**Kick-off memo: air-cooled home standby generator**

Homeowners with frequent outages want the whole house to keep running without anyone touching a switch. We will build an air-cooled, gas-fuelled standby set that stands on a pad beside the house. A separate transfer switch calls it.

**Output**
- 120/240 V single phase, 60 Hz: 26 kW on propane, 24 kW on natural gas.
- Carries the house within 10 s of the call.
- Weekly test runs, and outages of several days.

**Site**
- At most 1,320 mm long, 730 mm deep and 900 mm high; at most 320 kg dry, without battery.
- Stands 450 mm from the house wall, in rain (IP23), from -20 to 40 °C.
- At most 70 dB(A) at 7 m.
- Carried to its pad on two 30 mm bars, then anchored.

**Connections**
- Gas at 0.9 to 2.7 kPa through 3/4 NPT at the rear. The installer changes fuel without new parts.
- M40 and M20 conduit glands at the rear.
- The installer's 12 V battery, 238 × 129 × 223 mm and 13 kg, goes inside.

**Use and service**
- One key. The top opens with one hand, at most 80 N, and stays open by itself.
- Closed, the top bears a person leaning on it with 500 N.
- Once it is open, the front and both ends come off without tools. Mains parts and fans stay guarded.
- Listing to UL 2200.

**Business**
- 20,000 a year, at a middle price. Cost counts, but not ahead of a reliable start.
- We have a press shop, sheet-metal, tube and welding lines, machining, powder coating, coil winding and final assembly. Regular suppliers cover castings, forgings, plastic and rubber mouldings, extrusions, foam, electronics, engines and catalogue hardware.

**Design reasoning**

**What 26 kW asks for**

26 kW at 240 V is 108 A, so I size the power path for 109 A and a 125 A breaker. I allow 2.5 kW of alternator loss, so the shaft must deliver 28.5 kW on propane and 26.5 kW for 24 kW on natural gas.

Speed comes first. A four-pole alternator at 1,800 rpm would be quieter, but 27 kW there is 143 N m, against 72 N m at 3,600 rpm. At the same cylinder pressure that means about two litres of engine and a much heavier alternator, which the mass limit won't carry. I choose two poles at 3,600 rpm and a bought 999 cm³ V-twin (two cylinders of 90 × 78.5 mm) rated at 27 kW. It leaves 24.5 kW at the terminals: 2% over the need on natural gas, if the rating holds there, and short on propane. I carry that to the check.

**Fitting the set into 1,320 mm**

Engine and alternator stand in line along the housing. The muffler is 208 mm in diameter and could go behind the alternator. The intake end is 596 mm from my origin and the back of the alternator's duct 531 mm the other way; 208 mm more makes 1,335 mm before any clearance. So the muffler lies crosswise above the alternator, and the housing comes to 1,192 mm.

The headers run about 250 mm from the heads to the muffler. Heated by 530 K they grow 250 × 17e-6 × 530 = 2.3 mm, and with the muffler's own growth its far foot moves up to 3.6 mm, so the feet slide on sleeves with 5.5 mm free in that direction.

Two steel bearers carry the set on four rubber mounts. The base is one 3 mm aluminium drawing, sunk between its cross frames. Holes of 33 mm take the lifting bars, and the walls have 38 mm ports in line with them.

**Keeping hot air out of the intake**

A galvanised partition and an open exhaust frame make three rooms: intake and controls, engine, exhaust. Foam strips close the partition to the front wall and the base, otherwise the blower would breathe its own hot air.

In front of the partition I need an air plenum, a battery shelf, an air channel and a wiring box. Folded boxes would mean many joints to seal. One flame-retardant polypropylene moulding does all four, at the price of a large tool. Its sixteen intake slots are 15 mm high, and the blower's inlet lies 158 mm behind them, out of a finger's reach.

The alternator draws separately through rear louvres and a moulded duct. Removing 2.5 kW at 25 K takes 2,500 / (1.2 × 1,005 × 25) = 0.083 m³/s.

**A top that stays up**

With a plain rear hinge, the lid's weight passes over the hinge only at about 80° of opening; short of that it needs a prop. I hang it on two links of 231 mm, with slotted rails running over two fixed pins. The links swing 112° while the lid tilts 66° and slides back. Its weight then pushes it against the ends of the slots, so it stays open. The rear corner comes about 140 mm behind the rear wall, inside the 450 mm gap.

The lid assembly weighs about 11 kg. It starts to turn about a point near its rear edge, so the hand at the front lifts 108 N × 316/637 = 54 N.

Two channel ribs stiffen the lid and carry the rails. For 500 N at the middle of one rib, the moment is 500 × 639 / 4 = 80 N m. On a section modulus of about 4,100 mm³ that gives 20 MPa.

The end panels drop with slanted slots over nylon locators, and the front wall hangs on four hooks. All are trapped while the lid is locked, so one cam lock secures everything.

**The alternator**

The rotor runs in a 156 mm bore, with a 1 mm gap at the middle of its poles. Its shaft is drawn onto the crankshaft's taper by a long through bolt, and a single ball bearing carries the far end. That bearing's outer ring may slide, since the crankshaft alone locates the rotor.

Spin loads the field coils hard. One coil side holds 340 wires of 1.09 mm² over 274 mm, which is 0.91 kg. Its centre lies 51 mm out to the side, so at 377 rad/s it pushes sideways with 6.6 kN. Two aluminium braces on each side hold it, 3.3 kN per arm, with aramid pads between.

The stator conductors total 20.1 mm², so they run at 5.4 A/mm²; the 42 mm² leads run at 2.6. Slot liners and wedges are aramid paper, for class H.

**Processes at 20,000 a year**

Base and lid are drawn, which asks for draft and generous radii. The long walls are punched and folded. Brackets, frames and end panels are stamped, with bend radii of one thickness almost throughout. Aluminium outside doesn't rust where powder coat is scratched; galvanised steel is enough inside. The alternator's bell, end bracket and fan are die-cast, then machined where they must fit. The muffler is welded stainless steel. Flat foam and paper are die-cut; the lid's curved liners are pressed.

I buy the engine, gas regulator, valve, fuel selector, breaker, bearing, brushes, mounts, most seals, the battery's strap, the warning label and the lock's barrel. To change fuel, the installer turns the selector and joins or parts one plug.

**Order of assembly**

Rotor and stator are built up separately. Adapter, rotor, stator and end bracket go onto the engine, then bearers, muffler and duct, and the whole set is lowered onto its mounts. Partition and exhaust frame follow. The frame has no bottom member on the set's side, so it lowers over the tail pipe. Then come bulkhead, gas train, wiring and covers, rear wall, lid, front wall and end panels.

**Check against the brief**

- 26 kW on propane: missed on the rated engine, which leaves 24.5 kW. It can be met only if the engine's supplier confirms 28.5 kW on propane. Failing that, I need a larger engine, about 999 × 28.5 / 27 = 1,055 cm³ at the same cylinder pressure, and must check its fit and its weight against the 37 kg in hand. Either way the 2.5 kW of loss is only my allowance, so the output is to be tested.
- 24 kW on natural gas: 24.5 kW by estimate. That is only 2% in hand, so it is to be tested, above all at 40 °C. If the engine is rated at 25 °C, thinner air then leaves 27 × 298 / 313 = 25.7 kW at the shaft and 23.2 kW at the terminals, a miss. The supplier must confirm 26.5 kW on natural gas at 40 °C, or this too needs a larger engine. Two poles at 3,600 rpm give 60 Hz, and two 120 V windings in series give 120/240 V.
- House carried within 10 s; weekly test runs; outages of several days: to be tested.
- Size: met, 1,196 × 654 × 812 mm over lid, screw heads and grommets, within 1,320 × 730 × 900 mm.
- Mass: met, 283 kg against 320 kg.
- 450 mm from the wall: met with the lid open, which takes about 140 mm of it.
- 70 dB(A) and -20 to 40 °C: to be tested.
- IP23: missed at the rear louvres, otherwise to be tested. About 52 cm² clear for 0.083 m³/s is 16 m/s. Even large raindrops fall at only about 9 m/s, so as drawn the alternator would suck rain in. The rear wall needs more louvre area, to be worked out together with a larger duct mouth.
- Lifting bars and anchors: met for fit, with 33 mm holes and four slots. The base's strength in a lift is to be tested.
- Gas inlet and fuel change: met. Running at both ends of the pressure range: to be tested.
- Conduits: met, 40.3 and 20.3 mm holes.
- Battery: met for room, with 254 mm of width, 146 mm of depth and 260 mm of height over the shelf. Loose, the battery could slide off or short its terminals, so a strap holds it: screwed to the steel partition at both ends, it runs under the battery, up its front and back over its top. The shelf under 13 kg is to be tested.
- Lid force: 54 N by estimate, to be tested. Staying open: met.
- 500 N on the closed lid: to be tested. The ribs are safe at 20 MPa, as their steel has a tensile strength of at least 270 MPa, but the skin between them and the hinge pins need a trial. If the skin buckles, it needs a third rib.
- Panels off without tools, one key: met.
- Guards: met; the mains covers are screwed on, the blower sits 158 mm behind its slots, and the vents over the alternator's fan are 9 mm wide.
- UL 2200: to be tested.
- Middle price: not costed.

There are two more weak spots. There is no door switch, so the key is the only guard against opening a running set. That stays open: a lid switch that stops the engine must be added, or its omission settled in the UL 2200 listing. A label of 56 × 150 mm beside the controller tells people to switch the set off before they reach in or take off a panel: it starts by itself, and its exhaust stays hot. The large panels can't be tumbled, so their cut edges need brushing by hand before coating, and that labour isn't in any costing yet.

design.py (build123d, millimetres) builds the pieces and their assembly, and ends with product, the parts list, where each made piece names the folder of its shop programs. Its other words: bodies: what moves as one, the first standing still; joins: how the copies of a body hold; joints: a tree, each at 0 in the pose drawn; stops: copies that meet at the end of a range; loops: pins that close a linkage; couples: gears, screws, belts and cables; followers: pushed along until they touch; springs: their two ends; order: each copy with the way it comes from, and how far; show: about six seconds of the product at work; along: threaded on before the wire is fixed; beside: lies by the product; yearly: how many are made in a year; spec: the ratings, loads, sizes and flows of such a product; drives: what moves each axis; tools: tool points with their payload; harnesses: wires and cables with their ends, holds and runs, cut to length. Part 1 of 7:

FILE: design.py
"""The crankshaft runs along y. The intake end is -y, the exhaust end +y, the service front -x."""

import functools
import math

from build123d import *


# ---- Enclosure. A corner is (u, v) or (u, v, radius).
END_Y, FRONT_X, REAR_X = 596, -326, 321
WALL_T, WALL_TOP = 2, 711
EDGE_BREAK = 0.2  # panels that are too large to tumble have their cut edges brushed so far by hand, before they are coated
RIM_BREAK = 0.3  # and so far the lid's rim, which the hand lifts
OPENING = (-234, 240)  # the end openings, between the walls' returns
RETURN_DEPTH = 30
FRONT_CHAMFER, FRONT_CHAMFER_R, REAR_CHAMFER = 54, 35, 26
RECESS_X, RECESS_Y, RECESS_RAMP = -312, 357, 30  # the front steps back to leave a grip under the lid
LOCATOR_Y, LOCATOR_Z, LOCATOR_NECK = 579, (103, 614), 9
RETURN_SLOT_Z = (65, 655)
PANEL_GAP, PANEL_DEPTH = 3, 24
PANEL_LOUVRE, PANEL_LOUVRE_ROWS, LOUVRE_PITCH = (196, 18, 10), 22, 27  # length, width, height
REAR_LOUVRE, REAR_LOUVRE_ROWS = (84, 18, 10), 9
ENTRY_Y, ENTRY_Z, ENTRY_H = -535, 575, 72  # the wiring box's throat, which reaches the rear wall round both conduits
CONDUIT_HOLES = ((-440, ENTRY_Z, 40.3), (-505, ENTRY_Z, 20.3))  # y, z, diameter: load and control conduit
TOP_FLANGE_W, RELIEF = 16, (3, 6)  # the lid seal's land on the walls, and the width and depth of its reliefs
REAR_FLANGE_Y = END_Y - REAR_CHAMFER - 8
FRONT_FLANGES = [sorted((s * a, s * b)) for s in (-1, 1) for a, b in ((30, RECESS_Y - 10), (RECESS_Y + RECESS_RAMP + 10, END_Y - FRONT_CHAMFER - 24))]
LINER_T, FRONT_LINER_T = 12, 10
LOCK_Z, LOCK_D, LOCK_L, LOCK_SQUARE, LOCK_HOOK_T = 672, 19, 18, 7, 3
STRIKER_Z, STRIKER_X = 717, RECESS_X + LOCK_L - WALL_T - 0.5  # the hook closes behind the striker's tab, so that the front wall cannot come forward
LOCK = Pos(RECESS_X, 0, LOCK_Z)

BASE_T, DECK_Z = 3, 65
DECK_HALF, DECK_CORNER_R, DECK_SHOULDER_R, DECK_DRAFT = (297, 549), 64, 34, 8
BASIN_X, BASIN_Y, BASIN_Z, BASIN_DRAFT = 252, (-325, 362), 48, 35  # the deck is sunk between the cross frames
BASIN_WAIST = (222, -15, 105)  # x and y of the land for the wall stay
DRAINS = [(x, y) for x in (-70, 70) for y in (-290, 325)]
LIFT_HOLE_D, LIFT_HOLE_Y, LIFT_HOLE_Z = 33, (-298, 318), 28  # astride the centre of mass
LIFT_HOLES, LIFT_PORT_D = [(y, LIFT_HOLE_Z) for y in LIFT_HOLE_Y], 38  # the bars pass both walls, whose ports are plugged afterwards
ANCHOR_W, ANCHOR_PLAY, ANCHORS = 9, 4, [(x, y) for x in (-218, 224) for y in (-579, 579)]
MOUNT_X, MOUNT_Y, MOUNT_Z, MOUNT_H, MOUNT_SCREW_PITCH = 205, (-197, 215), BASIN_Z, 24, 88
MOUNTS = [(x, y) for y in MOUNT_Y for x in (-MOUNT_X, MOUNT_X)]
BEARER_T, BEARER_H, BEARER_W, BEARER_SKIRT, BEARER_DRAFT, BEARER_RAMP_X = 3, 25, 64, 7, 8, (160, 186)
FOOT_Z = MOUNT_Z + MOUNT_H + BEARER_H
ENGINE_BOLT_X, STATOR_BOLT_X = 139, 70

# ---- Lid
LID_T, RIM_Z, LID_TOP, LID_REAR_X, LID_FOAM = 2, 726, 812, 317, 8
# y, front x, rear x, drop of the crown, crown radius, crown x, front radius, rear radius, slope of the top, slope of the corner
LID_ROWS = [
    (515, FRONT_X, LID_REAR_X, 0, 2480, -72, 63, 25, 0, 0),
    (528, FRONT_X, LID_REAR_X, 0, 2480, -72, 63, 25, 0, 3),
    (540, -323.5, LID_REAR_X, 0.5, 2480, -71, 62, 25, 4, 22),
    (552, -316, LID_REAR_X, 1.5, 2480, -69, 58, 25, 9, 42),
    (563, -305, 316.5, 4, 2450, -65, 53, 25, 18, 45),
    (573, -295, 313.5, 8.5, 2400, -58, 48, 24, 30, 45),
    (582, -286, 306.5, 15, 2330, -48, 42, 22, 43, 46),
    (589, -278, 299.5, 23.5, 2230, -35, 34, 20, 58, 54),
    (594, -269, 293, 34, 2100, -18, 25, 17, 73, 70),
    (END_Y, -258, 285, 46, 1950, 0, 17, 14, 85, 85),
]
RIB_Y, RIB_W, RIB_T = (-356, 392), 30, 2
RIB_Z = RIM_Z + WALL_T
RIB_FOOT, RIB_FOOT_X, RIB_SCREW_Z = (100, 18), (-190, 0, 190), RIB_Z + 19  # flanges that are bonded to the lid's skin, and a screw through its rear skirt
GRIP_DRAINS = [(FRONT_X + 11, y) for y in (-100, 100)]
# The lid rides on two links and slides back over two fixed pins, until the links stand past centre.
LINK_FOOT, LINK_HEAD, GUIDE_PIN, GUIDE_END = (154, 714), (-76, 738), (296, 757), (85, 703)
RAIL_W, RAIL_T, RAIL_TOP, RAIL_X = 26, 2, 771, (-100, 310)
LINK_T, LINK_W, LINK_FLANGE, LINK_GAP, HINGE_T, HINGE_PLAY, PIVOT_D, PIVOT_THREAD = 3, 20, 16, 4, 3, 0.5, 8, 8.5
RAIL_SCREWS = ([(0, 754), (150, 754)], [(26, 754), (176, 754)])  # of the rail at the intake end, and of the other
HINGE_SCREW_X, HINGE_STEP_Z = (118, 239), (693, 696)
LINK_LENGTH = math.dist(LINK_FOOT, LINK_HEAD)

# ---- Partition and exhaust frame, galvanised
SHEET_T, FRAME_T, FRAME_X, FRAME_TOP = 1.5, 2, -295, 699
FRAME_REAR_X = REAR_X - WALL_T
PARTITION_Y, EXHAUST_Y = -372, 390  # their faces toward the intake end
ENGINE_SIDE = PARTITION_Y + FRAME_T
PILOT, CLEAR, SMALL_CLEAR = 5, 7, 4.5  # holes for the 6.3 sheet screws, and for the 4.2 ones
SHEET_SCREW_L, BOSS_SCREW_L, BOSS_L = 13, 16, 15  # the longer ones go into the bulkhead's bosses
HANGER_PIN, HANGER_SLOT_Z = (-282, 650), 10
HOOK_Y, HOOK_Z, POST_SLOT_Y, POST_SLOT_Z = -350, 95, 415, 91
FAN_INLET_D = 220
AIR_WINDOW, SNORKEL_SEAL_W = (66, 154, 541, 604), 8
BATTERY_GROMMET, GAS_GROMMET, GROMMET_HOLE = (-220, 511), (194, 568), 32
POWER_GROMMET, CONTROL_GROMMET, WIDE_HOLE = (-5, 555), (-90, 600), 44
GROMMETS = [BATTERY_GROMMET, GAS_GROMMET, CONTROL_GROMMET]
TIE_HOLE, TIE_H, BEARER_TIE_X, STUD_FLANGE = 6.4, 6, 118, 0.8
BLANKING_PLUG = (93, 506)
THERMOSTAT, EARTH_LUG = (182, 625), (151, 650)
THERMOSTAT_SCREWS = [(THERMOSTAT[0] + s * 8.5, THERMOSTAT[1] + s * 8.5) for s in (-1, 1)]
DECK_SCREW_X, FLANGE_SCREW = (-235, -160, 160, 235), 15  # from a sheet's face to the screws in its flange
STAY_T, STAY_SCREW_Y, STAY_SCREW_X, STAY_SCREW_Z = 2, (5, 85), 245, 85
SILL_SCREWS, SILL_TOP = [(-283, 80), (-283, 167)], 178
POST_W, POST_EDGE_X, POST_SHOULDER_Z, BEAM_Z, BEAM_EAR_Z = 116, -272, 594, 626, (618, 602)
FLANGE_END_X, FRAME_LIP = 290, 22
SHIELD_SCREWS, POST_SCREW = [(-128, 655), (116, 655)], (456, 484)
WALL_SCREWS = {  # y, z through the rear wall
    "partition": [(PARTITION_Y + FLANGE_SCREW, z) for z in (130, 390, 650)], "sill": [(EXHAUST_Y + FLANGE_SCREW, z) for z in (85, 163)],
    "beam": [(EXHAUST_Y + FLANGE_SCREW, 672), (EXHAUST_Y + FLANGE_SCREW, 634), (EXHAUST_Y + 100, 622)], "stay": [(y, STAY_SCREW_Z) for y in STAY_SCREW_Y],
}

# ---- Bulkhead: outlines (x, z) at its faces
BULK_T, BULK_DRAFT, SPRUE_HOLE, SPRUE_HOLE_D = 3, 1, (76, 439), 6
CHANNEL_Y, PLENUM_Y, POCKET_Y, SUMP_Y = -552, -530, -405, -430
PLENUM_X, PLENUM_Z = (-298, 285), (68.5, 313.5)
BOX_FRONT_X, BOX_REAR_X, BOX_TOP, BOX_FLOOR_Z = -260, 268, 764, 696
BARRIER_Z, BARRIER_SCREWS, BARRIER_SLOT_X, ENTRY_X = 512, [(-80, 498), (38, 498)], range(-27, 46, 12), FRAME_REAR_X - 0.5
PANEL_SLOPE, PANEL_KNEE_X, PANEL_END_X = 26, 32, 104
CHANNEL = [(BOX_FRONT_X, 574, 8), (-44, 574, 60), (-44, 87, 12), (150, 87, 12), (150, 314, 20), (51, 541, 20), (51, BOX_FLOOR_Z, 20),
           (220, BOX_FLOOR_Z, 20), (220, 520, 20), (BOX_REAR_X, 520, 12), (BOX_REAR_X, 800, 8), (BOX_FRONT_X, 800, 8)]
SLOT_H, SLOT_PITCH, SLOT_COUNT, SLOT_Z, SLOT_BANKS = 15, 25, 8, 100, ((-270, -137), (161, 257))
# screw x, z, and the tab round it
BULK_TABS = [(-228, 558, (-244, -213, 547, 577)), (-183, 558, (-198, -168, 547, 577)), (-154, 446, (-163, -136, 431, 461)), (-236, 328, (-250, -220, 310, 338)),
             (66, 627, (48, 76, 612, 642)), (205, 603, (196, 223, 589, 617)), (115, 431, (90, 126, 417, 446)),
             (97, 676, (82, 112, 666, 699)), (139, 676, (124, 154, 666, 699)), (176, 676, (161, 191, 666, 699))]
BULK_VENTS = [(-217, -142, z) for z in (586, 610)] + [(230, 259, 536 + 25 * k) for k in range(4)]
SIDE_SCREW_IN, SIDE_SCREW_PITCH = 17, 146
PLENUM_MID_Z = sum(PLENUM_Z) / 2
PANEL_SCREWS, COVER_SCREWS, BOND_SCREW = [(-173, 650), (18, 741)], [(163, 751), (245, 751)], (137, 712)
WIRE_NOTCH = (52, PARTITION_Y - 11, 655)  # where the control wires leave the wiring box
STRIP_AT, STRIP_Y, STRIP_PITCH, STRIP_WAYS = (39, 611.5), CHANNEL_Y + 10, 11, 6
STRIP, STRIP_H = Plane((STRIP_AT[0], STRIP_Y, STRIP_AT[1]), x_dir=(0, 0, 1), z_dir=(0, -1, 0)).location, 7
STRIP_SCREWS = [(STRIP_AT[0], STRIP_AT[1] + s * STRIP_PITCH * (STRIP_WAYS + 1) / 2) for s in (-1, 1)]
BOX_LOW_FLOOR, BOX_FLOOR = (Pos(0, CHANNEL_Y, z + BULK_T) * Rot(-BULK_DRAFT, 0, 0) for z in (CHANNEL[0][1], BOX_FLOOR_Z))  # the wiring box's drafted floors
UTILITY_STRIP = BOX_FLOOR * Pos(165, 47) * Rot(0, 0, 90)  # the charger's supply
STRIPS = [(STRIP, STRIP_WAYS), (UTILITY_STRIP, 2)]
RELAY, RELAY_SCREWS, RELAY_TABS = BOX_LOW_FLOOR * Pos(-130.5, 25), [(-19.5, 0), (19.5, 0)], [(x, z) for z in (9, 20) for x in (-7, 7)]
EARTH_WAYS, EARTH_BAR_T = (89, 101, 113, 188, 200, 212), 10  # the last two are the installer's

# ---- Controls. The controller's x runs up the sloping panel.
PANEL_PLANE = Plane(Pos(PANEL_KNEE_X, 0, BOX_TOP) * Rot(0, -PANEL_SLOPE, 0))
CONTROLLER_S, CONTROLLER_Y = -170, -463
CONTROLLER = PANEL_PLANE.location * Pos(CONTROLLER_S, CONTROLLER_Y, 0)
BEZEL, BEZEL_H, BEZEL_T, BEZEL_SEAT = (272, 142), 8, 2.5, 6.5
FASCIAS, FASCIA_Z = ((-46, 31), (35, 116)), BEZEL_H - 0.4
KEYS, KEY_D = [(-18, 35), (-18, 17), (-18, -1), (-17, -31), (-1, -31), (15, -31)], 13
DISPLAY_AT, DISPLAY_WINDOW, USB_AT = (8, 17), (18, 46), (-70, 20)
LAMPS = [(-38, y) for y in (44, 20, -6, -28)]
BEZEL_SCREWS, USB_WINDOW, LAMP_D = [(-120, -58), (-120, 58)], (12, 14), 3  # passes a USB mini-B plug of 8.5 x 10.6
BOARD, BOARD_R, BOARD_T, BOARD_Z = (208, 112), 3, 1.6, -5.6
BOARD_TOP, MAT_T, KEY_TRAVEL = BOARD_Z + BOARD_T, 1.5, 0.8
BOARD_SCREWS = [(x, y) for x in (-98, 0, 98) for y in (-50, 50)]
BEZEL_POSTS, CASE_POSTS = [(x, y) for x in (-100, 100) for y in (-26, 20)], [KEYS[1], KEYS[4], USB_AT]  # take the push on plugs and keys
CASE, CASE_DEPTH, CASE_T, CASE_LUG, CASE_SEAM = (220, 124), 36, 2, 3, -SHEET_T - 0.1
SINK, SINK_H, SINK_FINS, SINK_PAD, SINK_SCREWS = (34, 80, -6, 54), 64, 8, 0.5, [(38.5, 49), (74, -1)]
PLUGS = {"J1": (-90, 24), "J2": (-90, -26), "J3": (95, 28), "J4": (96, -36), "J5": (96, -17)}
PLUG_NETS = {
    "J1": ["OIL", "STEP_B1", "STEP_B2", "STEP_A1", "STEP_A2", "STOP", "CRANK", "GND", "GND", "BAT"],
    "J2": ["GAS", "GND", "GND", "GND", "FUEL", "GND", "A", "B", "PWR", "GND", "START", "GND"],
    "J3": ["FIELD_P", "AUX1", "FIELD_N", "AUX2"], "J4": ["UTIL_L", "UTIL_N"], "J5": ["U1", "U2"],
}
# The breaker and the neutral link stand side by side on the load block, with all their screws under the wiring cover. The stator's leads come from the front;
# the house's cables come up the shaft behind, and have 80 to bend in before the breaker's load terminals
LOAD_BLOCK, LOAD_BLOCK_PLAN, LOAD_BLOCK_H = BOX_FLOOR * Pos(143, 126), (88, 94), 12
BREAKER_Y, BREAKER_SIZE, BREAKER_NOSE, BREAKER_FOOT_T, BREAKER_POLE, BREAKER_MOUTH = -18, (84, 52, 52), (44, 40), 3, 13, (31.5, 18)
BREAKER, BREAKER_SCREWS = LOAD_BLOCK * Pos(0, BREAKER_Y, LOAD_BLOCK_H), [(-27, 0), (27, 0)]
BREAKER_PIVOT = BREAKER * Pos(0, 0, BREAKER_SIZE[2] - 10)
NEUTRAL_Y, STUD_PITCH, LOAD_LINK_T, LOAD_SCREWS = 27, 36, 3, [(-52, BREAKER_Y), (52, BREAKER_Y)]
LOAD_STUDS = [(x, NEUTRAL_Y) for x in (-STUD_PITCH / 2, STUD_PITCH / 2)]
NEUTRAL_LUG, NEUTRAL_TANG, NEUTRAL_MOUTH = LOAD_BLOCK * Pos(*LOAD_STUDS[0], LOAD_BLOCK_H + LOAD_LINK_T), 3, (-15, 9)

BATTERY_CABLE_D, SLEEVE_D, CLAMP_BARREL = 7.3, 10, 34
BATTERY_STRAP, BATTERY_STRAP_SCREWS = (25, 1.5, 5), [(-181, 336), (-181, 510)]  # width, thickness and folded layers; x, z on the partition
PLUS_CLAMP = Pos(-132, -494, 492) * Rot(0, 0, -44) * Rot(0, 7, 0)
PLUS_BOOT = PLUS_CLAMP * Pos(-82, 0, 0) * Rot(35, 0, 0)
MINUS_CLAMP = Pos(-235, -470, 431) * Rot(0, 0, -116) * Rot(0, 50, 0) * Rot(-85, 0, 0)

# ---- Gas train
REGULATOR_AT, REGULATOR_D, REGULATOR_X = (-468, 419), 144, (152, 188)  # y, z
REGULATOR_SCREWS = [(REGULATOR_AT[0] + 75 * math.cos(math.radians(60 * k)), REGULATOR_AT[1] + 75 * math.sin(math.radians(60 * k))) for k in range(6)]
DIAPHRAGM_X, CHAMBER_D, CHAMBER_X = (165, 166), 124, (155, 185)
ORIFICE_Z, ORIFICE_D, ORIFICE_X, LEVER_PIVOT, LEVER_SPRING_Z, LEVER_OPEN = 374, 12, 181, (175, 390), 402, 12
GAS_INLET, GAS_PIPE_D = (-502, 367), 26.7  # y, z; 3/4 NPT
INLET_HOUSING, INLET_CAP_Y = [(171, 347, 4), (225, 349, 20), (225, 391, 20), (171, 391, 4)], (-535, -538)
INLET_CAP_SCREWS, TEST_PLUG = [(177, 385), (177, 353), (207, 384), (207, 356)], (205, 370)
SOLENOID_X, GAS_SEAT_Y, PLUNGER_L, GAS_SPRING_L, GAS_LIFT = 263, GAS_INLET[0] + 2, 42, 14, 5
GAS_OUTLET_X, SELECTOR_Z, KNOB_Z, GAS_HOSE_D, GAS_HOSE_BEND = 177, (491, 536), 509, 23, 81
GAS_SPIGOT_Y, GAS_SPIGOT_TURN = (20, 38), math.degrees(math.atan2(GAS_GROMMET[0] - GAS_OUTLET_X, PARTITION_Y - REGULATOR_AT[0]))
GAS_SPIGOT = Pos(GAS_OUTLET_X, REGULATOR_AT[0], GAS_GROMMET[1]) * Rot(0, 0, -GAS_SPIGOT_TURN)  # its y points at the partition's grommet
GAS_T, GAS_SHELF_Z, GAS_SHELF_SCREWS = 2.5, 337, [(187, 298), (227, 298)]
GAS_STAY_X, GAS_STAY_SCREWS, REGULATOR_BOLTS = 144, [(157, 528), (157, 455)], [(REGULATOR_AT[0] + s * 66, 459) for s in (-1, 1)]

# ---- Engine, about the crankshaft's axis. A bank's z is its cylinder axis, and its x points into the vee.
AXIS_Z = 250
SET = Pos(0, 0, AXIS_Z)
BORE, THROW, ROD, PISTON_CROWN = 90, 39.25, 140, 35  # 999 cm3
BANK_ANGLE, BANK_Y = 45, (-142, -168)
BANKS = (Pos(0, BANK_Y[0], 0) * Rot(0, -BANK_ANGLE, 0), Pos(0, BANK_Y[1], 0) * Rot(0, BANK_ANGLE, 0) * Rot(0, 0, 180))
CASE_Y, PTO_Y = (-228, -60), -40
CRANKCASE = [(-125, -146, 15), (125, -146, 15), (125, 40, 30), (80, 130, 30), (50, 182, 30), (-50, 182, 30), (-80, 130, 30), (-125, 40, 30)]
CLOSURE_BOSSES = [(s * x, z) for s in (-1, 1) for x, z in ((125, -113), (125, -48), (121, 40), (59, 166))]
ENGINE_FOOT_H = 24
DECK, HEAD_TOP, COVER_TOP, SHROUD_TOP = 215, 315, 352, 309
LINER_D, LINER_FOOT, HEAD_GASKET_T, PISTON_RINGS = BORE + 6, 88, 1, (17, 23, 28)
HEAD_BOLTS = [(x, s * y, seat) for x, y, seat in ((-52, 27, 262), (40, 42, 277)) for s in (-1, 1)]
ROD_BOLT_X, LIP_SEAL, LIP_SEAL_Y = 29, (62, 7), (CASE_Y[0] - 8, PTO_Y - 7)
PUMP_AT, PUMP_Y, PUMP_POST_X, GALLERY_Y, GALLERY_X, GALLERY_Z, STAND_Z = (0, -68), (-104, -86), 46, -52, 12, 186, 196
FLYWHEEL_D, FLYWHEEL_Y, FLYWHEEL_HUB_Y, RING_GEAR_Y, RING_TEETH, PINION_TEETH, STARTER_MODULE = 264, (-280, -243), (-285, -240), (-255, -243), 99, 11, 3
IGNITION_Y, IGNITION_Z, IGNITION_LEG_X, IGNITION_ADVANCE = -268, 168, 26, 20
IGNITIONS = [Rot(0, side * BANK_ANGLE, 0) for side in (-1, 1)]
MAIN_D, CRANKPIN_D, WRIST_D, CAM_D = 45, 44, 20, 20
GEAR_MODULE, CRANK_TEETH, GEAR_Y = 2, 34, (-84, -64)
CAM_Z = GEAR_MODULE * CRANK_TEETH * 1.5
CAM_OFFSET = CAM_Z * math.cos(math.radians(BANK_ANGLE))  # the camshaft's x and z in a bank
CAM_BASE_R, CAM_NOSE_R, CAM_LIFT = 15, 8, 6.5
FIRES_AT, EXHAUST_PEAK, INTAKE_PEAK = (135, -135), 255, 465  # crank degrees
VALVE_Y, VALVE_SEAT, SPRING_SEAT, RETAINER, VALVE_TIP, ROCKER_PIVOT = 24, 225, 277, 314, 322, (37, 328)
PORT_Z, EXHAUST_PORT_X, HEAD_HALF, HEAD_VEE_X = 256, -34, 60, 92
PIN_SIDE = THROW * math.sin(math.radians(BANK_ANGLE))  # the crankpin hangs straight down
WRIST_Z = math.sqrt(ROD**2 - PIN_SIDE**2) - PIN_SIDE
ROD_LEAN = math.degrees(math.asin(PIN_SIDE / ROD))
TAPER_Y, TAPER_D, TAPER_GRIP = (-28, 17), (38, 29), 0.04  # 1 in 5
BLOWER_Y = (-240, -300, -332, -362)
BLOWER = [(-238, 216, 8), (-238, 70, 40), (-165, -70, 80), (-100, -162, 80), (100, -162, 80), (165, -70, 80), (238, 70, 40), (238, 216, 8), (160, 305, 8), (-160, 305, 8)]
BLOWER_RIBS = [(-190, 271), (-196, 264)]  # on its front shoulder
VALLEY, AIR_SLOT, AIR_PITCH, FIN_SLOT_X = [(0, 130), (180, 310), (-180, 310)], 10, 13, 82
AIR_CLEANER_Z, MIXER_Y, MIXER_Z, FILTER_AT, FILTER_Z = (366, 453), -268, 336, (0, -85), (326, 382)
AIR_CLEANER = [(-132, -288, 6), (-105, -335, 6), (30, -335, 8), (55, -298, 8), (160, -298, 8), (160, -165, 8), (125, -140, 8), (-105, -140, 6), (-132, -160, 6), (-132, -178, 6),
               (-146, -222, 6)]
THROTTLE_AT, THROTTLE_D, THROTTLE_OPEN, STEPPER_X = (-236, MIXER_Z), 38, 75, (-78, -40)  # y, z
STEPPER_SCREWS, BREATHER_AT = [(THROTTLE_AT[0] + s * 28, MIXER_Z + 14) for s in (-1, 1)], ((25, -135), (38, -176))
STARTER_AT, SOLENOID_AT = (162, -36), (204, -72)  # x, z
DRAIN_AT, OIL_SWITCH_AT, CASE_BOSS_X = (-112, -140), (-182, -36), -134  # y, z on the crankcase's front
EARTH_BOSS, FUSE_BOSS, FUSE_AT, HEAT_SWITCH_AT = (-100, -108), (-128, -108), (-148, -108), (-78, -86)  # on its rear
LOOM_BRIDGES, LOOM_EXIT, STEPPER_EXIT = [(-150, 130, 45), (0, 195, 0), (150, 130, -50)], (188, 12), (sum(STEPPER_X) / 2, -284)
STRAP_BOLT = (-144, -76)  # through the crankcase's foot
ADAPTER_BOLTS = [(x, z) for x in (-58, 58) for z in (-58, 58)]

# ---- Alternator, about the same axis: 30 mWb a pole, 1.5 T in poles and yoke
SHELL_D, SHELL_T, SHELL_Y = 284, 5, (22, 402)
NOSE_D, NOSE_L = 280, 4  # the shell's pilot in the adapter
CORE_D, CORE_GRIP, CORE_BORE, CORE_Y, AIR_GAP = 276, 0.08, 156, (76, 344), 1
CORE_MID_Y = sum(CORE_Y) / 2
CORE_PIN, CORE_PIN_D, CORE_PIN_L = Pos(0, 243.5, 0) * Rot(0, -107, 0) * Pos(0, 0, SHELL_D / 2), 6, 12
SHELL_EARTH = Pos(0, 352, 0) * Rot(0, 108, 0) * Pos(0, 0, SHELL_D / 2)
SLOT_R, SLOT_W, SLOT_FLARE, SLOT_MOUTH, WEDGE_T, WEDGE_LAP, PAPER, CUFF = 80, 7, 0.15, 3, 0.5, 4.5, 0.3, 5
SLOT_SKEW = 10  # the stack is skewed by one slot, against ripple in the voltage; the slots are drawn straight
MAIN_DEPTH, AUXILIARY_DEPTH = 20, 8  # graded slots: the auxiliary winding lies square to the main one
MAIN_SLOTS = [side + angle for side in (0, 180) for angle in range(-55, 56, 10)]
AUXILIARY_SLOTS = [side + angle for side in (90, 270) for angle in range(-25, 26, 10)]
END_TURNS, END_TURN_R = 48, (93, 122)
SHELL_EXITS = [(372, 138, GROMMET_HOLE), (380, -136, 16)]  # y, angle and hole: for the main leads, and for those of the field
LEAD_EXIT, FIELD_EXIT = (Pos(0, y, 0) * Rot(0, angle, 0) for y, angle, _ in SHELL_EXITS)  # z points out through the shell
ROTOR_D = CORE_BORE - 2 * AIR_GAP
POLE_W, SHOE_W, SHOE_Z, FIELD_Z, FIELD_BUILD = 78, 110, 51, 27, 25
POLE_FACE_R = 75.5  # the air gap widens by half toward the tips, which rounds off the field
DAMPER_D, DAMPER_T, DAMPER_VEE, FORMER_T = 6, 3, 1.5, 3
DAMPER_BARS = [(68 * math.sin(math.radians(16 * k)), side * 68 * math.cos(math.radians(16 * k))) for side in (-1, 1) for k in range(-2, 3)]
CAGE_Y = (CORE_Y[0] - DAMPER_T, CORE_Y[1] + DAMPER_T)
FORMER_L, FORMER_PEG_D, FORMER_PEGS = FORMER_T + FIELD_BUILD + 1, 4, [(0, -40), (0, 40)]
PEG_HOLE_D, PEG_SLOT_PLAY = FORMER_PEG_D + 0.1, 0.5  # one peg sits in a hole, the other in a slot that takes up the scatter of their distance
BRACE_Y, BRACE_W, BRACE_SEAT, BRACE_SCREW_L = (CORE_MID_Y - 60, CORE_MID_Y + 60), 50, 66, 55
COIL_X, BRACE_PAD_T, BRACE_PAD_Z = POLE_W / 2 + PAPER + FIELD_BUILD, 0.5, (23, 39)  # a coil's outer face, and the insulation on it
SHAFT_D, SHAFT_END_Y, SHAFT_BORE, FAN_SEAT_D, STUB_D = 50, 454, 13, 54, 22
# The core is warmed to 200 C and dropped onto its seat: it finds the key on the loose lead, and stops on the shaft's shoulder
CORE_SEAT_D, CORE_SEAT_GRIP, CORE_LEAD_L = 46, 0.03, 20
KEY_W, KEY_H, KEY_L, KEY_FLOOR = 14, 9, 100, CORE_SEAT_D / 2 - 5.5  # DIN 6885 A
KEY_Y = (CORE_Y[1] - 2 - KEY_L, CORE_Y[1] - 2)
FAN_KEY_W, FAN_KEY_Y, FAN_KEY_FLOOR = 5, (0, 18), FAN_SEAT_D / 2 - 3  # DIN 6885 A
BEARING, BEARING_Y = (30, 62, 16), 400  # 6206
# The crankshaft alone locates the rotor. The outer ring slides 2 either way in a G6 seat, and an O-ring, squeezed by a fifth, keeps it from creeping
BEARING_PLAY, O_RING_D, O_GROOVE, O_RING_Y = 0.02, 2, (1.6, 2.8), BEARING_Y + BEARING[2] / 2
STUB_Y = BEARING_Y + BEARING[2] + 4
LEAD_GROOVE_W, LEAD_GROOVE_R, LEAD_GROOVE_Y = 4, 12, (388, STUB_Y + 1)  # the field leads pass under the bearing
DOG_L, DOG_SLOT_Y = 3, (STUB_Y - 1.8, STUB_Y + 1)  # the slip ring hub's dogs enter the journal's end
LUG_D, LUG_BORE, LUG_L, LUG_ANGLE = 18, 10, 42, 34
LUG_R, LUG_ANGLES = (SHELL_D + LUG_D) / 2, (180 + LUG_ANGLE, 180 - LUG_ANGLE, -LUG_ANGLE, LUG_ANGLE)
LUGS = [(LUG_R * math.cos(math.radians(angle)), LUG_R * math.sin(math.radians(angle))) for angle in LUG_ANGLES]
LUG_ARMS = [Rot(0, -angle, 0) for angle in LUG_ANGLES]  # x points to the lug
STOCK, CAST_T, PILOT_PLAY, SPIGOT_PLAY = 0.5, 4, 0.05, 0.14  # of the die castings
PTO_PILOT_D, ADAPTER_T, ADAPTER_BOSS_L = 146, 7, 15
ADAPTER_SHUT_OFF = 3  # draft inside the bell, where the die's blades for the vents shut on its core
BRACKET_Y, SPIGOT_L, GATE_FLAT = SHELL_Y[1] + 16, 5, 1.4
FAN_D, FAN_EYE_D, FAN_Y, FAN_BLADES, FAN_KEYWAY_R = 236, 110, (-16, 20), 13, FAN_KEY_FLOOR + FAN_KEY_W + 0.3
AIR_BAFFLE_Y, AIR_BAFFLE_EYE = (FAN_Y[1] + 0.5, FAN_Y[1] + 2), ROTOR_D + 10
RING_D, RING_BORE, RING_Y, RING_W = 44, 38, (426, 439), 10
BRUSH_SCREWS, BRUSH_TAB, BRUSH_Y = [(-13, 46), (13, 46)], (16, 54), [y + RING_W / 2 for y in RING_Y]
BRUSH, BRUSH_TOP = (6, 7), 38
FUSE_SCREWS = [(-62 * math.cos(math.radians(LUG_ANGLE)), side * 62 * math.sin(math.radians(LUG_ANGLE))) for side in (-1, 1)]  # on the bracket's front spokes
FUSE_TABS, FUSE_TAB_Y = [[(FUSE_SCREWS[0][0] + side * 15, 13 * (k - 1.5)) for k in range(4)] for side in (-1, 1)], BRACKET_Y + 19
DUCT_Y, DUCT_T, DUCT_SCREW_Y, DUCT_TAB_X, DUCT_MOUTH_X = (432, 530), 3, 390, SHELL_D / 2 + 1.6, FRAME_REAR_X - 17
DUCT = [(-200, 164, 20), (-200, -100, 60), (-110, -176, 60), (40, -176, 60), (170, -100, 60), (400, -100), (400, 164)]
DUCT_COVER_T, DUCT_COVER_SCREWS = 1, [(-211, 120), (-211, -70), (0, 175), (280, 175), (280, -111)]

# ---- Exhaust
MUFFLER_AT, MUFFLER_D, MUFFLER_X, MUFFLER_T = (273, 500), 208, (-212, 214), 1.2  # y, z
MUFFLER = Pos(0, *MUFFLER_AT)
# The gas enters the middle chamber, passes the baffle's holes to the front, and the return tube through the wall to the tail pipe
BAFFLE_X, BAFFLE_RIM, BAFFLE_HOLE_D, RETURN_D, RETURN_X, WEEP_D = (-120, 95), 14, 14, 50, (-150, 125), 3
PIPE_D, PIPE_T, HEADER_T, PIPE_BEND = 35, 1.5, 2, 42
GASKET_T, FLANGE_T, FLANGE_BOLT_Z = 1, 6, 29
INLET_Z, INLET_Y, INLET_TILT = (-34, 45), (-109, -104), (18, -18)  # the bosses where the two pipes enter
COLLECTOR_X, COLLECTOR_ANGLES = (-105, 105), (128, 232)
WELD_SLOTS = [(x - 2, x + 2, *z, 1.5) for x in (-48, 48) for z in ((-57, -31), (-16, 16), (31, 57))]
WINDOW_X, WINDOW_ANGLES, WINDOW_R = (-26, 26), (138, 216), 8  # in the shell
TAIL_X, TAIL_D, TAIL_END_Y = 180, 40, END_Y - 22
PANEL_X = sum(OPENING) / 2
OUTLET_AT, OUTLET_D, GUARD, GUARD_T = (TAIL_X - PANEL_X, MUFFLER_AT[1] - BASE_T), 80, (100, 130), 1.5  # in the exhaust panel
GUARD_SCREWS = [(OUTLET_AT[0] + x, OUTLET_AT[1] + z) for x in (-38, 38) for z in (-53, 53)]
CAP_RISE, CAP_SKIRT = 14, 10
EAR_HALF, EAR_T, MUFFLER_FOOT_T, MUFFLER_FOOT_TOP, MUFFLER_BOLTS = 97, 5, 3, 436, [(-84, 398), (84, 398)]
FOOT_REACH = [math.sqrt((MUFFLER_D / 2 + skin) ** 2 - (MUFFLER_AT[1] - MUFFLER_FOOT_TOP) ** 2) for skin in (PIPE_T, 0)]  # one foot stands under the collector, one under the shell
EAR_Y = (MUFFLER_AT[0] - FOOT_REACH[0] - MUFFLER_FOOT_T, MUFFLER_AT[0] + FOOT_REACH[1])  # the feet's faces toward the ears
# The feet ride on sleeves: the headers locate the muffler, and push it up to 3.6 away from the ears when hot
FOOT_SLEEVE_D, FOOT_SLEEVE_L, FOOT_GAP, FOOT_WASHER_T = 12, 10, 1.5, 1.6


# ---------------------------------------------------------------- sketches and features

WAYS = {"x": Vector(1, 0, 0), "y": Vector(0, 1, 0), "z": Vector(0, 0, 1)}


def across(axis, at):
    """The sketch plane square to an axis. Its (u, v) are (y, z) across x, (x, z) across y and (x, y) across z."""
    return {"x": Plane.YZ.offset(at), "y": Plane.XZ.offset(-at), "z": Plane.XY.offset(at)}[axis]


def rounded_path(points, radii, closed):
    """Lines through the points, with an arc of each radius in its corner."""
    edges, stops = [], []
    for k, (here, radius) in enumerate(zip(points, radii)):
        if not radius:
            stops.append((here, here))
            continue
        back, on = (points[k - 1] - here).normalized(), (points[(k + 1) % len(points)] - here).normalized()
        half = math.radians(back.get_angle(on)) / 2
        reach = radius / math.tan(half)
        stops.append((here + back * reach, here + (back + on).normalized() * (radius / math.sin(half) - radius), here + on * reach))
    for k, stop in enumerate(stops):
        if len(stop) == 3:
            edges.append(Edge.make_three_point_arc(*stop))
        following = stops[(k + 1) % len(stops)][0]
        if (closed or k + 1 < len(stops)) and (following - stop[-1]).length > 1e-6:
            edges.append(Edge.make_line(stop[-1], following))
    return Wire(edges)


def area_of(corners):
    return sum(a[0] * b[1] - b[0] * a[1] for a, b in zip(corners, [*corners[1:], corners[0]])) / 2


def outline(corners):
    corners = corners if area_of(corners) > 0 else corners[::-1]
    return Face(rounded_path([Vector(c[0], c[1]) for c in corners], [c[2] if len(c) > 2 else 0 for c in corners], True))


def box(u0, u1, v0, v1, radius=0):
    (u0, u1), (v0, v1) = sorted((u0, u1)), sorted((v0, v1))
    return [(u0, v0, radius), (u1, v0, radius), (u1, v1, radius), (u0, v1, radius)]


def centred(length, width, radius=0, at=(0, 0)):
    return box(at[0] - length / 2, at[0] + length / 2, at[1] - width / 2, at[1] + width / 2, radius)


def rect(*sizes):
    return outline(box(*sizes))


def discs(diameter, places=((0, 0),)):
    return [Pos(u, v) * Face(Wire.make_circle(diameter / 2)) for u, v in places]


def ring(outside, inside, at=(0, 0)):
    return Pos(*at) * Face(Wire.make_circle(outside / 2), [Wire.make_circle(inside / 2)])


def slot(width, a, b):
    """A slot between the centres of its round ends."""
    turn = math.degrees(math.atan2(b[1] - a[1], b[0] - a[0]))
    with BuildSketch() as sketch:
        with Locations(((a[0] + b[0]) / 2, (a[1] + b[1]) / 2)):
            SlotCenterToCenter(math.dist(a, b), width, rotation=turn)
    return sketch.face()


def mitre(before, here, after, distance):
    """A corner moved to the left of its path, and whether the path turns left there."""
    a, b = (Vector(q[0] - p[0], q[1] - p[1]).normalized() for p, q in ((before or here, here if before else after), (here if after else before, after or here)))
    shift = Vector(-a.Y - b.Y, a.X + b.X) * (distance / (1 + a.dot(b)))
    return here[0] + shift.X, here[1] + shift.Y, a.cross(b).Z > 0


def inset(corners, distance):
    corners, out = corners if area_of(corners) > 0 else corners[::-1], []
    for k, corner in enumerate(corners):
        u, v, convex = mitre(corners[k - 1], corner, corners[(k + 1) % len(corners)], distance)
        radius = corner[2] if len(corner) > 2 else 0
        out.append((u, v, radius and max(radius - (distance if convex else -distance), 0.5)))
    return out


def folded(thickness, path):
    """The section of bent sheet that lies to the left of a path. The inside radius is one thickness unless a corner gives its own."""
    near, far = [], []
    for k, corner in enumerate(path):
        bend = 0 < k < len(path) - 1
        u, v, left = mitre(path[k - 1] if k else None, corner, path[k + 1] if k + 1 < len(path) else None, thickness)
        inside = corner[2] if len(corner) > 2 else thickness
        near.append((corner[0], corner[1], bend and inside + thickness * left))
        far.append((u, v, bend and inside + thickness * (not left)))
    return outline(near + far[::-1])


def pad(axis, start, end, sketch, mode=Mode.ADD, at=Location()):
    """Extrudes one face or several from start to end along an axis, in the frame at."""
    faces = [at * across(axis, start).location * face for face in (sketch if isinstance(sketch, list) else [sketch])]
    way = (at * Pos(WAYS[axis] * (end - start))).position - at.position
    extrude(faces, way.length, dir=way.normalized(), mode=mode)


def cut(axis, start, end, sketch, at=Location()):
    pad(axis, start, end, sketch, Mode.SUBTRACT, at)


def drafted(axis, start, end, corners, draft, mode=Mode.ADD, at=Location()):
    """A prism whose outline is given at start and leans in by the draft (out, if negative) toward end."""
    lean = abs(end - start) * math.tan(math.radians(draft))
    loft([at * across(axis, level).location * outline(inset(corners, by)) for level, by in ((start, 0), (end, lean))], ruled=True, mode=mode)


def turned(axis, profile, centre=(0, 0), mode=Mode.ADD, at=Location()):
    """Revolves corners (radius, place along the axis) about the axis through centre."""
    base = across(axis, 0)
    origin, way = base.from_local_coords(Vector(*centre)), WAYS[axis]
    face = Plane(origin, x_dir=base.x_dir, z_dir=base.x_dir.cross(way)).location * outline(profile)
    revolve(at * face, Axis(origin, way).located(at), mode=mode)


def bored(axis, profile):
    """Takes away all that lies inside a profile (radius, place along the axis)."""
    turned(axis, [(0, profile[0][1]), *profile, (0, profile[-1][1])], mode=Mode.SUBTRACT)


def drilled(at, diameter, depth):
    """A blind hole down the z of at, with the drill's point."""
    turned("z", [(0, 0), (diameter / 2, 0), (diameter / 2, -depth), (0, -depth - 0.3 * diameter)], mode=Mode.SUBTRACT, at=at)


def cones(axis, start, end, diameter, places, draft=1.5, mode=Mode.ADD):
    """Round bosses or cored holes, of that diameter at start."""
    with BuildPart(mode=Mode.PRIVATE) as cone:
        turned(axis, [(0, start), (diameter / 2, start), (diameter / 2 - abs(end - start) * math.tan(math.radians(draft)), end), (0, end)])
    add([Pos(across(axis, 0).from_local_coords(Vector(*place))) * cone.part for place in places], mode=mode)


def piped(path, outside, inside=0, mode=Mode.ADD):
    section = ring(outside, inside) if inside else discs(outside)[0]
    sweep(Plane(path @ 0, z_dir=path % 0).location * section, path, mode=mode)


def bent(points, radius):
    return rounded_path([Vector(p) for p in points], [0, *[radius] * (len(points) - 2), 0], False)


def hexagon(flats, at=(0, 0)):
    return outline([polar(flats / math.sqrt(3), 60 * k, at) for k in range(6)])


def polar(radius, degrees, at=(0, 0)):
    return at[0] + radius * math.cos(math.radians(degrees)), at[1] + radius * math.sin(math.radians(degrees))


def around(face, count, start=0):
    return [Rot(0, 0, start + 360 * k / count) * face for k in range(count)]


def edges_at(builder, axis, level):
    """The edges that lie in the plane across an axis."""
    return [e for e in builder.edges() if all(abs((e @ t).dot(WAYS[axis]) - level) < 1e-4 for t in (0, 0.4, 1))]


def sharp_edges(builder, hollow):
    """The edges at which two faces meet in a hollow, or else in a ridge."""
    sides = {}
    for face in builder.faces():
        for edge in face.edges():
            sides.setdefault(edge, []).append((face.normal_at(edge @ 0.5), edge % 0.5))
    return [edge for edge, pair in sides.items() if pair[0][0].cross(pair[-1][0]).dot(pair[0][1]) * (-1 if hollow else 1) > 0.5]


def inside_corners(builder):
    return sharp_edges(builder, True)


def cut_edges(builder, thickness):
    """Where a sheet's two skins meet its cut faces."""
    return ShapeList(edge for edge in sharp_edges(builder, False) if abs(edge.length - thickness) > 1e-4)


def break_edges(builder, thickness, edge):
    if edge:
        chamfer(cut_edges(builder, thickness), edge)


def round_corners(builder, thickness, radius):
    """Rounds the corners of a sheet piece's outline, but for those that a bend runs into."""
    on_curves = {corner for face in builder.faces() if face.geom_type != GeomType.PLANE for corner in face.vertices()}
    fillet([edge for edge in builder.edges() if abs(edge.length - thickness) < 1e-4 and not on_curves & set(edge.vertices())], radius)


def louvres(size, thickness, places, edge):
    """Lanced hoods, with the edges of their mouths broken so far. Each place has its z out of the sheet's face and the open side toward its -y."""
    length, width, height = size
    lip, mouth = -width / 2, [(-length / 2, 0), (length / 2, 0), (length / 2 - height, height), (height - length / 2, height)]
    with BuildPart() as hood:
        pad("x", -length / 2, length / 2, outline([(lip, 0), (-lip, 0), (lip, height)]))
        pad("y", -width, width, outline(mouth), Mode.INTERSECT)
        with BuildPart(mode=Mode.PRIVATE) as hollow:
            add(hood.part)
            if edge:
                drafted("y", lip, lip + 4 * edge, inset(mouth, -edge), 45)
                for skin, into in ((0, edge), (thickness, -edge)):
                    pad("x", skin - length / 2, length / 2 - skin, outline([(lip - edge, skin), (lip, skin), (lip, skin + into)]))
        if edge:
            chamfer([rim for rim in edges_at(hood, "y", lip) if rim.center().Z > edge], edge)
    add([at * hood.solid() for at in places])
    add([at * Pos(0, 0, -thickness) * solid for at in places for solid in hollow.solids()], mode=Mode.SUBTRACT)


def plateau(corners, floor, top, draft, top_radius, foot_radius):
    """One side of a drawn pan: a rounded rise on a wide slab."""
    with BuildPart() as form:
        drafted("z", floor, top, corners, draft)
        fillet(edges_at(form, "z", top), top_radius)
        pad("z", floor - 10, floor, outline(centred(3 * END_Y, 3 * END_Y)))
        brim = form.faces().filter_by(Plane.XY).sort_by(Axis.Z)[1]
        fillet(brim.inner_wires()[0].edges(), foot_radius)
    return form.part


def wall_shift(thickness, draft):
    """How far a drawn wall's outline moves from one side of the sheet to the other."""
    return thickness * math.tan(math.radians(45 - draft / 2))


def gear_outline(teeth, module, start):
    """An involute spur gear, 20 degrees, with a tooth centred on the angle start."""
    pitch, pressure, backlash = teeth * module / 2, math.radians(20), 0.15
    base = pitch * math.cos(pressure)

    def half_tooth(radius):
        roll = math.acos(min(base / radius, 1))
        return math.degrees((math.pi * module / 2 - backlash) / (2 * pitch) + math.tan(pressure) - pressure - math.tan(roll) + roll)

    radii = [pitch + module * k for k in (-1.25, -0.6, 0, 0.5, 1)]
    flanks = [(r, -half_tooth(r)) for r in radii] + [(r, half_tooth(r)) for r in radii[::-1]]
    return outline([polar(r, start + 360 * k / teeth + a) for k in range(teeth) for r, a in flanks])


def facing(point, way):
    """The place of a screw, nut or grommet whose z points along way."""
    return Plane(point, z_dir=way).location


# ---------------------------------------------------------------- base and walls

def both_ends(half):
    """A plan from its half at the intake end."""
    return half + [(c[0], -c[1], *c[2:]) for c in half[::-1]]


def base_pressing(brim):
    (y0, y1), (land_x, land_y0, land_y1) = BASIN_Y, BASIN_WAIST
    basin = [(-BASIN_X, y0, 60), (BASIN_X, y0, 60), (BASIN_X, land_y0 - 45, 40), (land_x, land_y0, 40), (land_x, land_y1, 40), (BASIN_X, land_y1 + 45, 40),
             (BASIN_X, y1, 60), (-BASIN_X, y1, 60)]
    with BuildPart() as part:
        for wall, mode in ((0, Mode.ADD), (BASE_T, Mode.SUBTRACT)):
            plinth = inset(centred(2 * DECK_HALF[0], 2 * DECK_HALF[1], DECK_CORNER_R), wall_shift(wall, DECK_DRAFT))
            hollow = plateau(inset(basin, -wall_shift(wall, BASIN_DRAFT)), wall - DECK_Z, wall - BASIN_Z, BASIN_DRAFT, 6 + wall, 9 - wall).mirror(Plane.XY)
            with BuildPart(mode=mode):
                add(plateau(plinth, BASE_T - wall, DECK_Z - wall, DECK_DRAFT, DECK_SHOULDER_R - wall, 9 + wall))
                add(hollow, mode=Mode.SUBTRACT)
        pad("z", -1, DECK_Z + 1, brim, Mode.INTERSECT)
    return part.part

def base_holes():
    """Diameter and place of each hole in the deck."""
    return [*[(PILOT, at.position) for group in ("mounts", "partition", "sill", "wall stay") for at in SHEET_SCREWS[group]],
            *[(TIE_HOLE, at.position) for at in TIE_MOUNTS["Base-1"]], *[(CLEAR, Vector(x, y, BASIN_Z)) for x, y in DRAINS]]


def make_base():
    brim = both_ends([(FRONT_X, FRONT_CHAMFER - END_Y, 40), (FRONT_X + FRONT_CHAMFER, -END_Y, 40), (-185, -END_Y, 20), (-165, 4 - END_Y, 20),
                      (171, 4 - END_Y, 20), (191, -END_Y, 20), (REAR_X - REAR_CHAMFER, -END_Y, 6), (REAR_X, REAR_CHAMFER - END_Y, 6)])
    with BuildPart() as part:
        add(base_pressing(outline(brim)))
        cut("x", FRONT_X, REAR_X, discs(LIFT_HOLE_D, LIFT_HOLES))  # for lifting bars
        cut("z", -1, BASE_T + 1, [slot(ANCHOR_W, (x - ANCHOR_PLAY, y), (x + ANCHOR_PLAY, y)) for x, y in ANCHORS])
        cut("z", MOUNT_Z - BASE_T - 1, DECK_Z + 1, discs(CLEAR, DRAINS))
        chamfer([edge for edge in cut_edges(part, BASE_T) if edge.bounding_box().size.Z < EDGE_BREAK], EDGE_BREAK)  # the brim, its slots and the drains
        fillet([edge for edge in cut_edges(part, BASE_T) if edge.bounding_box().size.Z > BASE_T], EDGE_BREAK)  # the lifting holes
        cut("z", MOUNT_Z - BASE_T - 1, DECK_Z + 1, [discs(d, [(at.X, at.Y)])[0] for d, at in base_holes() if (at.X, at.Y) not in DRAINS])
    return part.part


def return_holes(x):
    """In a wall's two returns: the locators' pilots, and a drain slot beside each."""
    cut("x", x - 3, x + 3, discs(3.8, [(s * LOCATOR_Y, z) for s in (-1, 1) for z in LOCATOR_Z]))
    cut("x", x - 3, x + 3, [slot(8, (s * (LOCATOR_Y + 3), z - 5), (s * (LOCATOR_Y + 3), z + 5)) for s in (-1, 1) for z in RETURN_SLOT_Z])


def seal_land(x, y0, y1):
    """Folds the top of the wall at x inward, between two reliefs."""
    (width, depth), side = RELIEF, 1 if x > 0 else -1
    ends, bend_z = (y0 - width / 2, y1 + width / 2), WALL_TOP - depth
    cut("x", x - 3, x + 3, [rect(*ends, bend_z, WALL_TOP + 1), *[slot(width, (y, bend_z + width / 2), (y, WALL_TOP)) for y in ends]])
    pad("y", y0, y1, folded(WALL_T, [(x, bend_z), (x, WALL_TOP), (x - side * TOP_FLANGE_W, WALL_TOP)][::side]))


def front_wall_plan():
    half = [(OPENING[0], RETURN_DEPTH - END_Y), (OPENING[0], -END_Y), (FRONT_X + FRONT_CHAMFER, -END_Y, FRONT_CHAMFER_R), (FRONT_X, FRONT_CHAMFER - END_Y, FRONT_CHAMFER_R),
            (FRONT_X, -RECESS_Y - RECESS_RAMP), (RECESS_X, -RECESS_Y)]
    return both_ends(half)[::-1]


def make_front_wall(edge=EDGE_BREAK):
    with BuildPart() as part:
        pad("z", BASE_T, WALL_TOP, folded(WALL_T, front_wall_plan()))
        for y0, y1 in FRONT_FLANGES:
            seal_land(RECESS_X if abs(y0) < RECESS_Y else FRONT_X, y0, y1)
        return_holes(OPENING[0])
        cut("x", RECESS_X, RECESS_X + WALL_T, discs(LIFT_PORT_D, LIFT_HOLES))
        with BuildSketch(across("x", RECESS_X - 1)):  # double-D hole of the cam lock
            with Locations((0, LOCK_Z)):
                Circle(9.6)
                Rectangle(16.2, 20, mode=Mode.INTERSECT)
        extrude(amount=WALL_T + 2, mode=Mode.SUBTRACT)
        break_edges(part, WALL_T, edge)
    return part.part


def make_rear_wall(edge=EDGE_BREAK):
    half = [(OPENING[1], RETURN_DEPTH - END_Y), (OPENING[1], -END_Y), (REAR_X - REAR_CHAMFER, -END_Y), (REAR_X, REAR_CHAMFER - END_Y)]
    with BuildPart() as part:
        pad("z", BASE_T, WALL_TOP, folded(WALL_T, both_ends(half)))
        seal_land(REAR_X, -REAR_FLANGE_Y, REAR_FLANGE_Y)
        return_holes(OPENING[1])
        holes = discs(CLEAR, [(at.position.Y, at.position.Z) for at in SHEET_SCREWS["rear wall"]]) + discs(WIDE_HOLE, [GAS_INLET]) + discs(7, [(-506, 476)])
        cut("x", FRAME_REAR_X - 1, REAR_X + 1, holes + discs(LIFT_PORT_D, LIFT_HOLES) + [discs(d, [(y, z)])[0] for y, z, d in CONDUIT_HOLES])
        break_edges(part, WALL_T, edge)
        louvres(REAR_LOUVRE, WALL_T, [Plane((FRAME_REAR_X, sum(DUCT_Y) / 2 + 1, 174 + LOUVRE_PITCH * k), x_dir=(0, 1, 0), z_dir=(-1, 0, 0)).location
                                      for k in range(REAR_LOUVRE_ROWS)], edge)  # the alternator's air
    return part.part


def louvred_panel(outlet, edge):
    """An end panel with its outer face on y = 0."""
    half, height = (OPENING[1] - OPENING[0]) / 2 - PANEL_GAP, WALL_TOP - BASE_T
    seat_y = LOCATOR_Y - END_Y
    with BuildPart() as part:
        pad("z", 0, height - 3 * WALL_T, folded(WALL_T, [(half, -PANEL_DEPTH), (half, 0), (-half, 0), (-half, -PANEL_DEPTH)]))
        pad("x", 6 - half, half - 6, folded(WALL_T, [(0, height - 3 * WALL_T), (0, height), (-TOP_FLANGE_W, height)]))
        cut("x", -half - 1, half + 1, [slot(LOCATOR_NECK + 0.4, (seat_y, z - BASE_T), (seat_y - 20, z - BASE_T - 20)) for z in LOCATOR_Z])
        round_corners(part, WALL_T, 2)
        places = [(s * (PANEL_LOUVRE[0] / 2 + 8), 70 + LOUVRE_PITCH * k) for s in (-1, 1) for k in range(PANEL_LOUVRE_ROWS)]
        if outlet:
            cut("y", -WALL_T, 0, discs(OUTLET_D, [OUTLET_AT]) + discs(SMALL_CLEAR, GUARD_SCREWS))
            places = [(x, z) for x, z in places if x < 0 or abs(z - OUTLET_AT[1]) > (GUARD[1] + PANEL_LOUVRE[1]) / 2]
        break_edges(part, WALL_T, edge)
        louvres(PANEL_LOUVRE, WALL_T, [Plane((x, -WALL_T, z), x_dir=(-1, 0, 0), z_dir=(0, -1, 0)).location for x, z in places], edge)
    return part.part


def make_end_panel(edge=EDGE_BREAK):
    return louvred_panel(False, edge)


def make_exhaust_panel(edge=EDGE_BREAK):
    return louvred_panel(True, edge)


def make_outlet_guard():
    """A stainless grille behind the exhaust panel's outlet, which keeps fingers from the tail pipe and the gas from the paint"""
    width, pitch, reach, (x, z) = 10, 13, OUTLET_D / 2 - 6, OUTLET_AT
    rows = [(math.sqrt(reach**2 - (pitch * k) ** 2), z + pitch * k) for k in range(-2, 3)]
    with BuildPart() as part:
        pad("y", -WALL_T - GUARD_T, -WALL_T, outline(centred(*GUARD, 6, OUTLET_AT)))
        cut("y", -WALL_T - GUARD_T, -WALL_T, [slot(width, (x - half, row), (x + half, row)) for half, row in rows] + discs(3.4, GUARD_SCREWS))
    return part.part


def make_locator():
    with BuildPart() as part:
        neck = LOCATOR_NECK / 2
        turned("z", [(2.5, 0), (8.5, 0), (8.5, 2.5), (neck, 2.5), (neck, 5.5), (8.5, 5.5), (8.5, 7.4), (7.9, 8), (2.5, 8)])
    return part.part


def hanger(wall_x):
    """A hook on the front wall. Its notch drops over a sheet's edge at z = 0. Its slanted slot reaches under a pin, so that the wall rises only as it
    comes forward: locked to the lid it can do neither, and holds the lid down on the frames. It is"""
    edge_x, pin_x, bottom = FRAME_X + FRAME_T, HANGER_PIN[0], -14
    with BuildPart() as part:
        pad("z", bottom, 24, folded(WALL_T, [(pin_x + 10, 1), (wall_x, 1), (wall_x, -26)]))
        cut("y", -2, 2, [outline([(FRAME_X - 0.3, bottom - 1), (FRAME_X - 0.3, FRAME_T + 0.3), (edge_x - bottom + 1, bottom - 1)]),
                         slot(8.4, (pin_x, HANGER_SLOT_Z), (pin_x + 20, HANGER_SLOT_Z - 20))])
        round_corners(part, WALL_T, 1)
    return part.part


def make_long_hanger():
    return hanger(FRONT_X + WALL_T)


def make_short_hanger():
    return hanger(RECESS_X + WALL_T)


def make_foot_hanger():
    with BuildPart() as part:
        add(make_short_hanger().mirror(Plane.XZ))
    return part.part


def make_front_liner():
    with BuildPart() as part:
        pad("x", RECESS_X + WALL_T, RECESS_X + WALL_T + FRONT_LINER_T, rect(-318, 318, DECK_Z + 5, LOCK_Z - 25, 5))
    return part.part
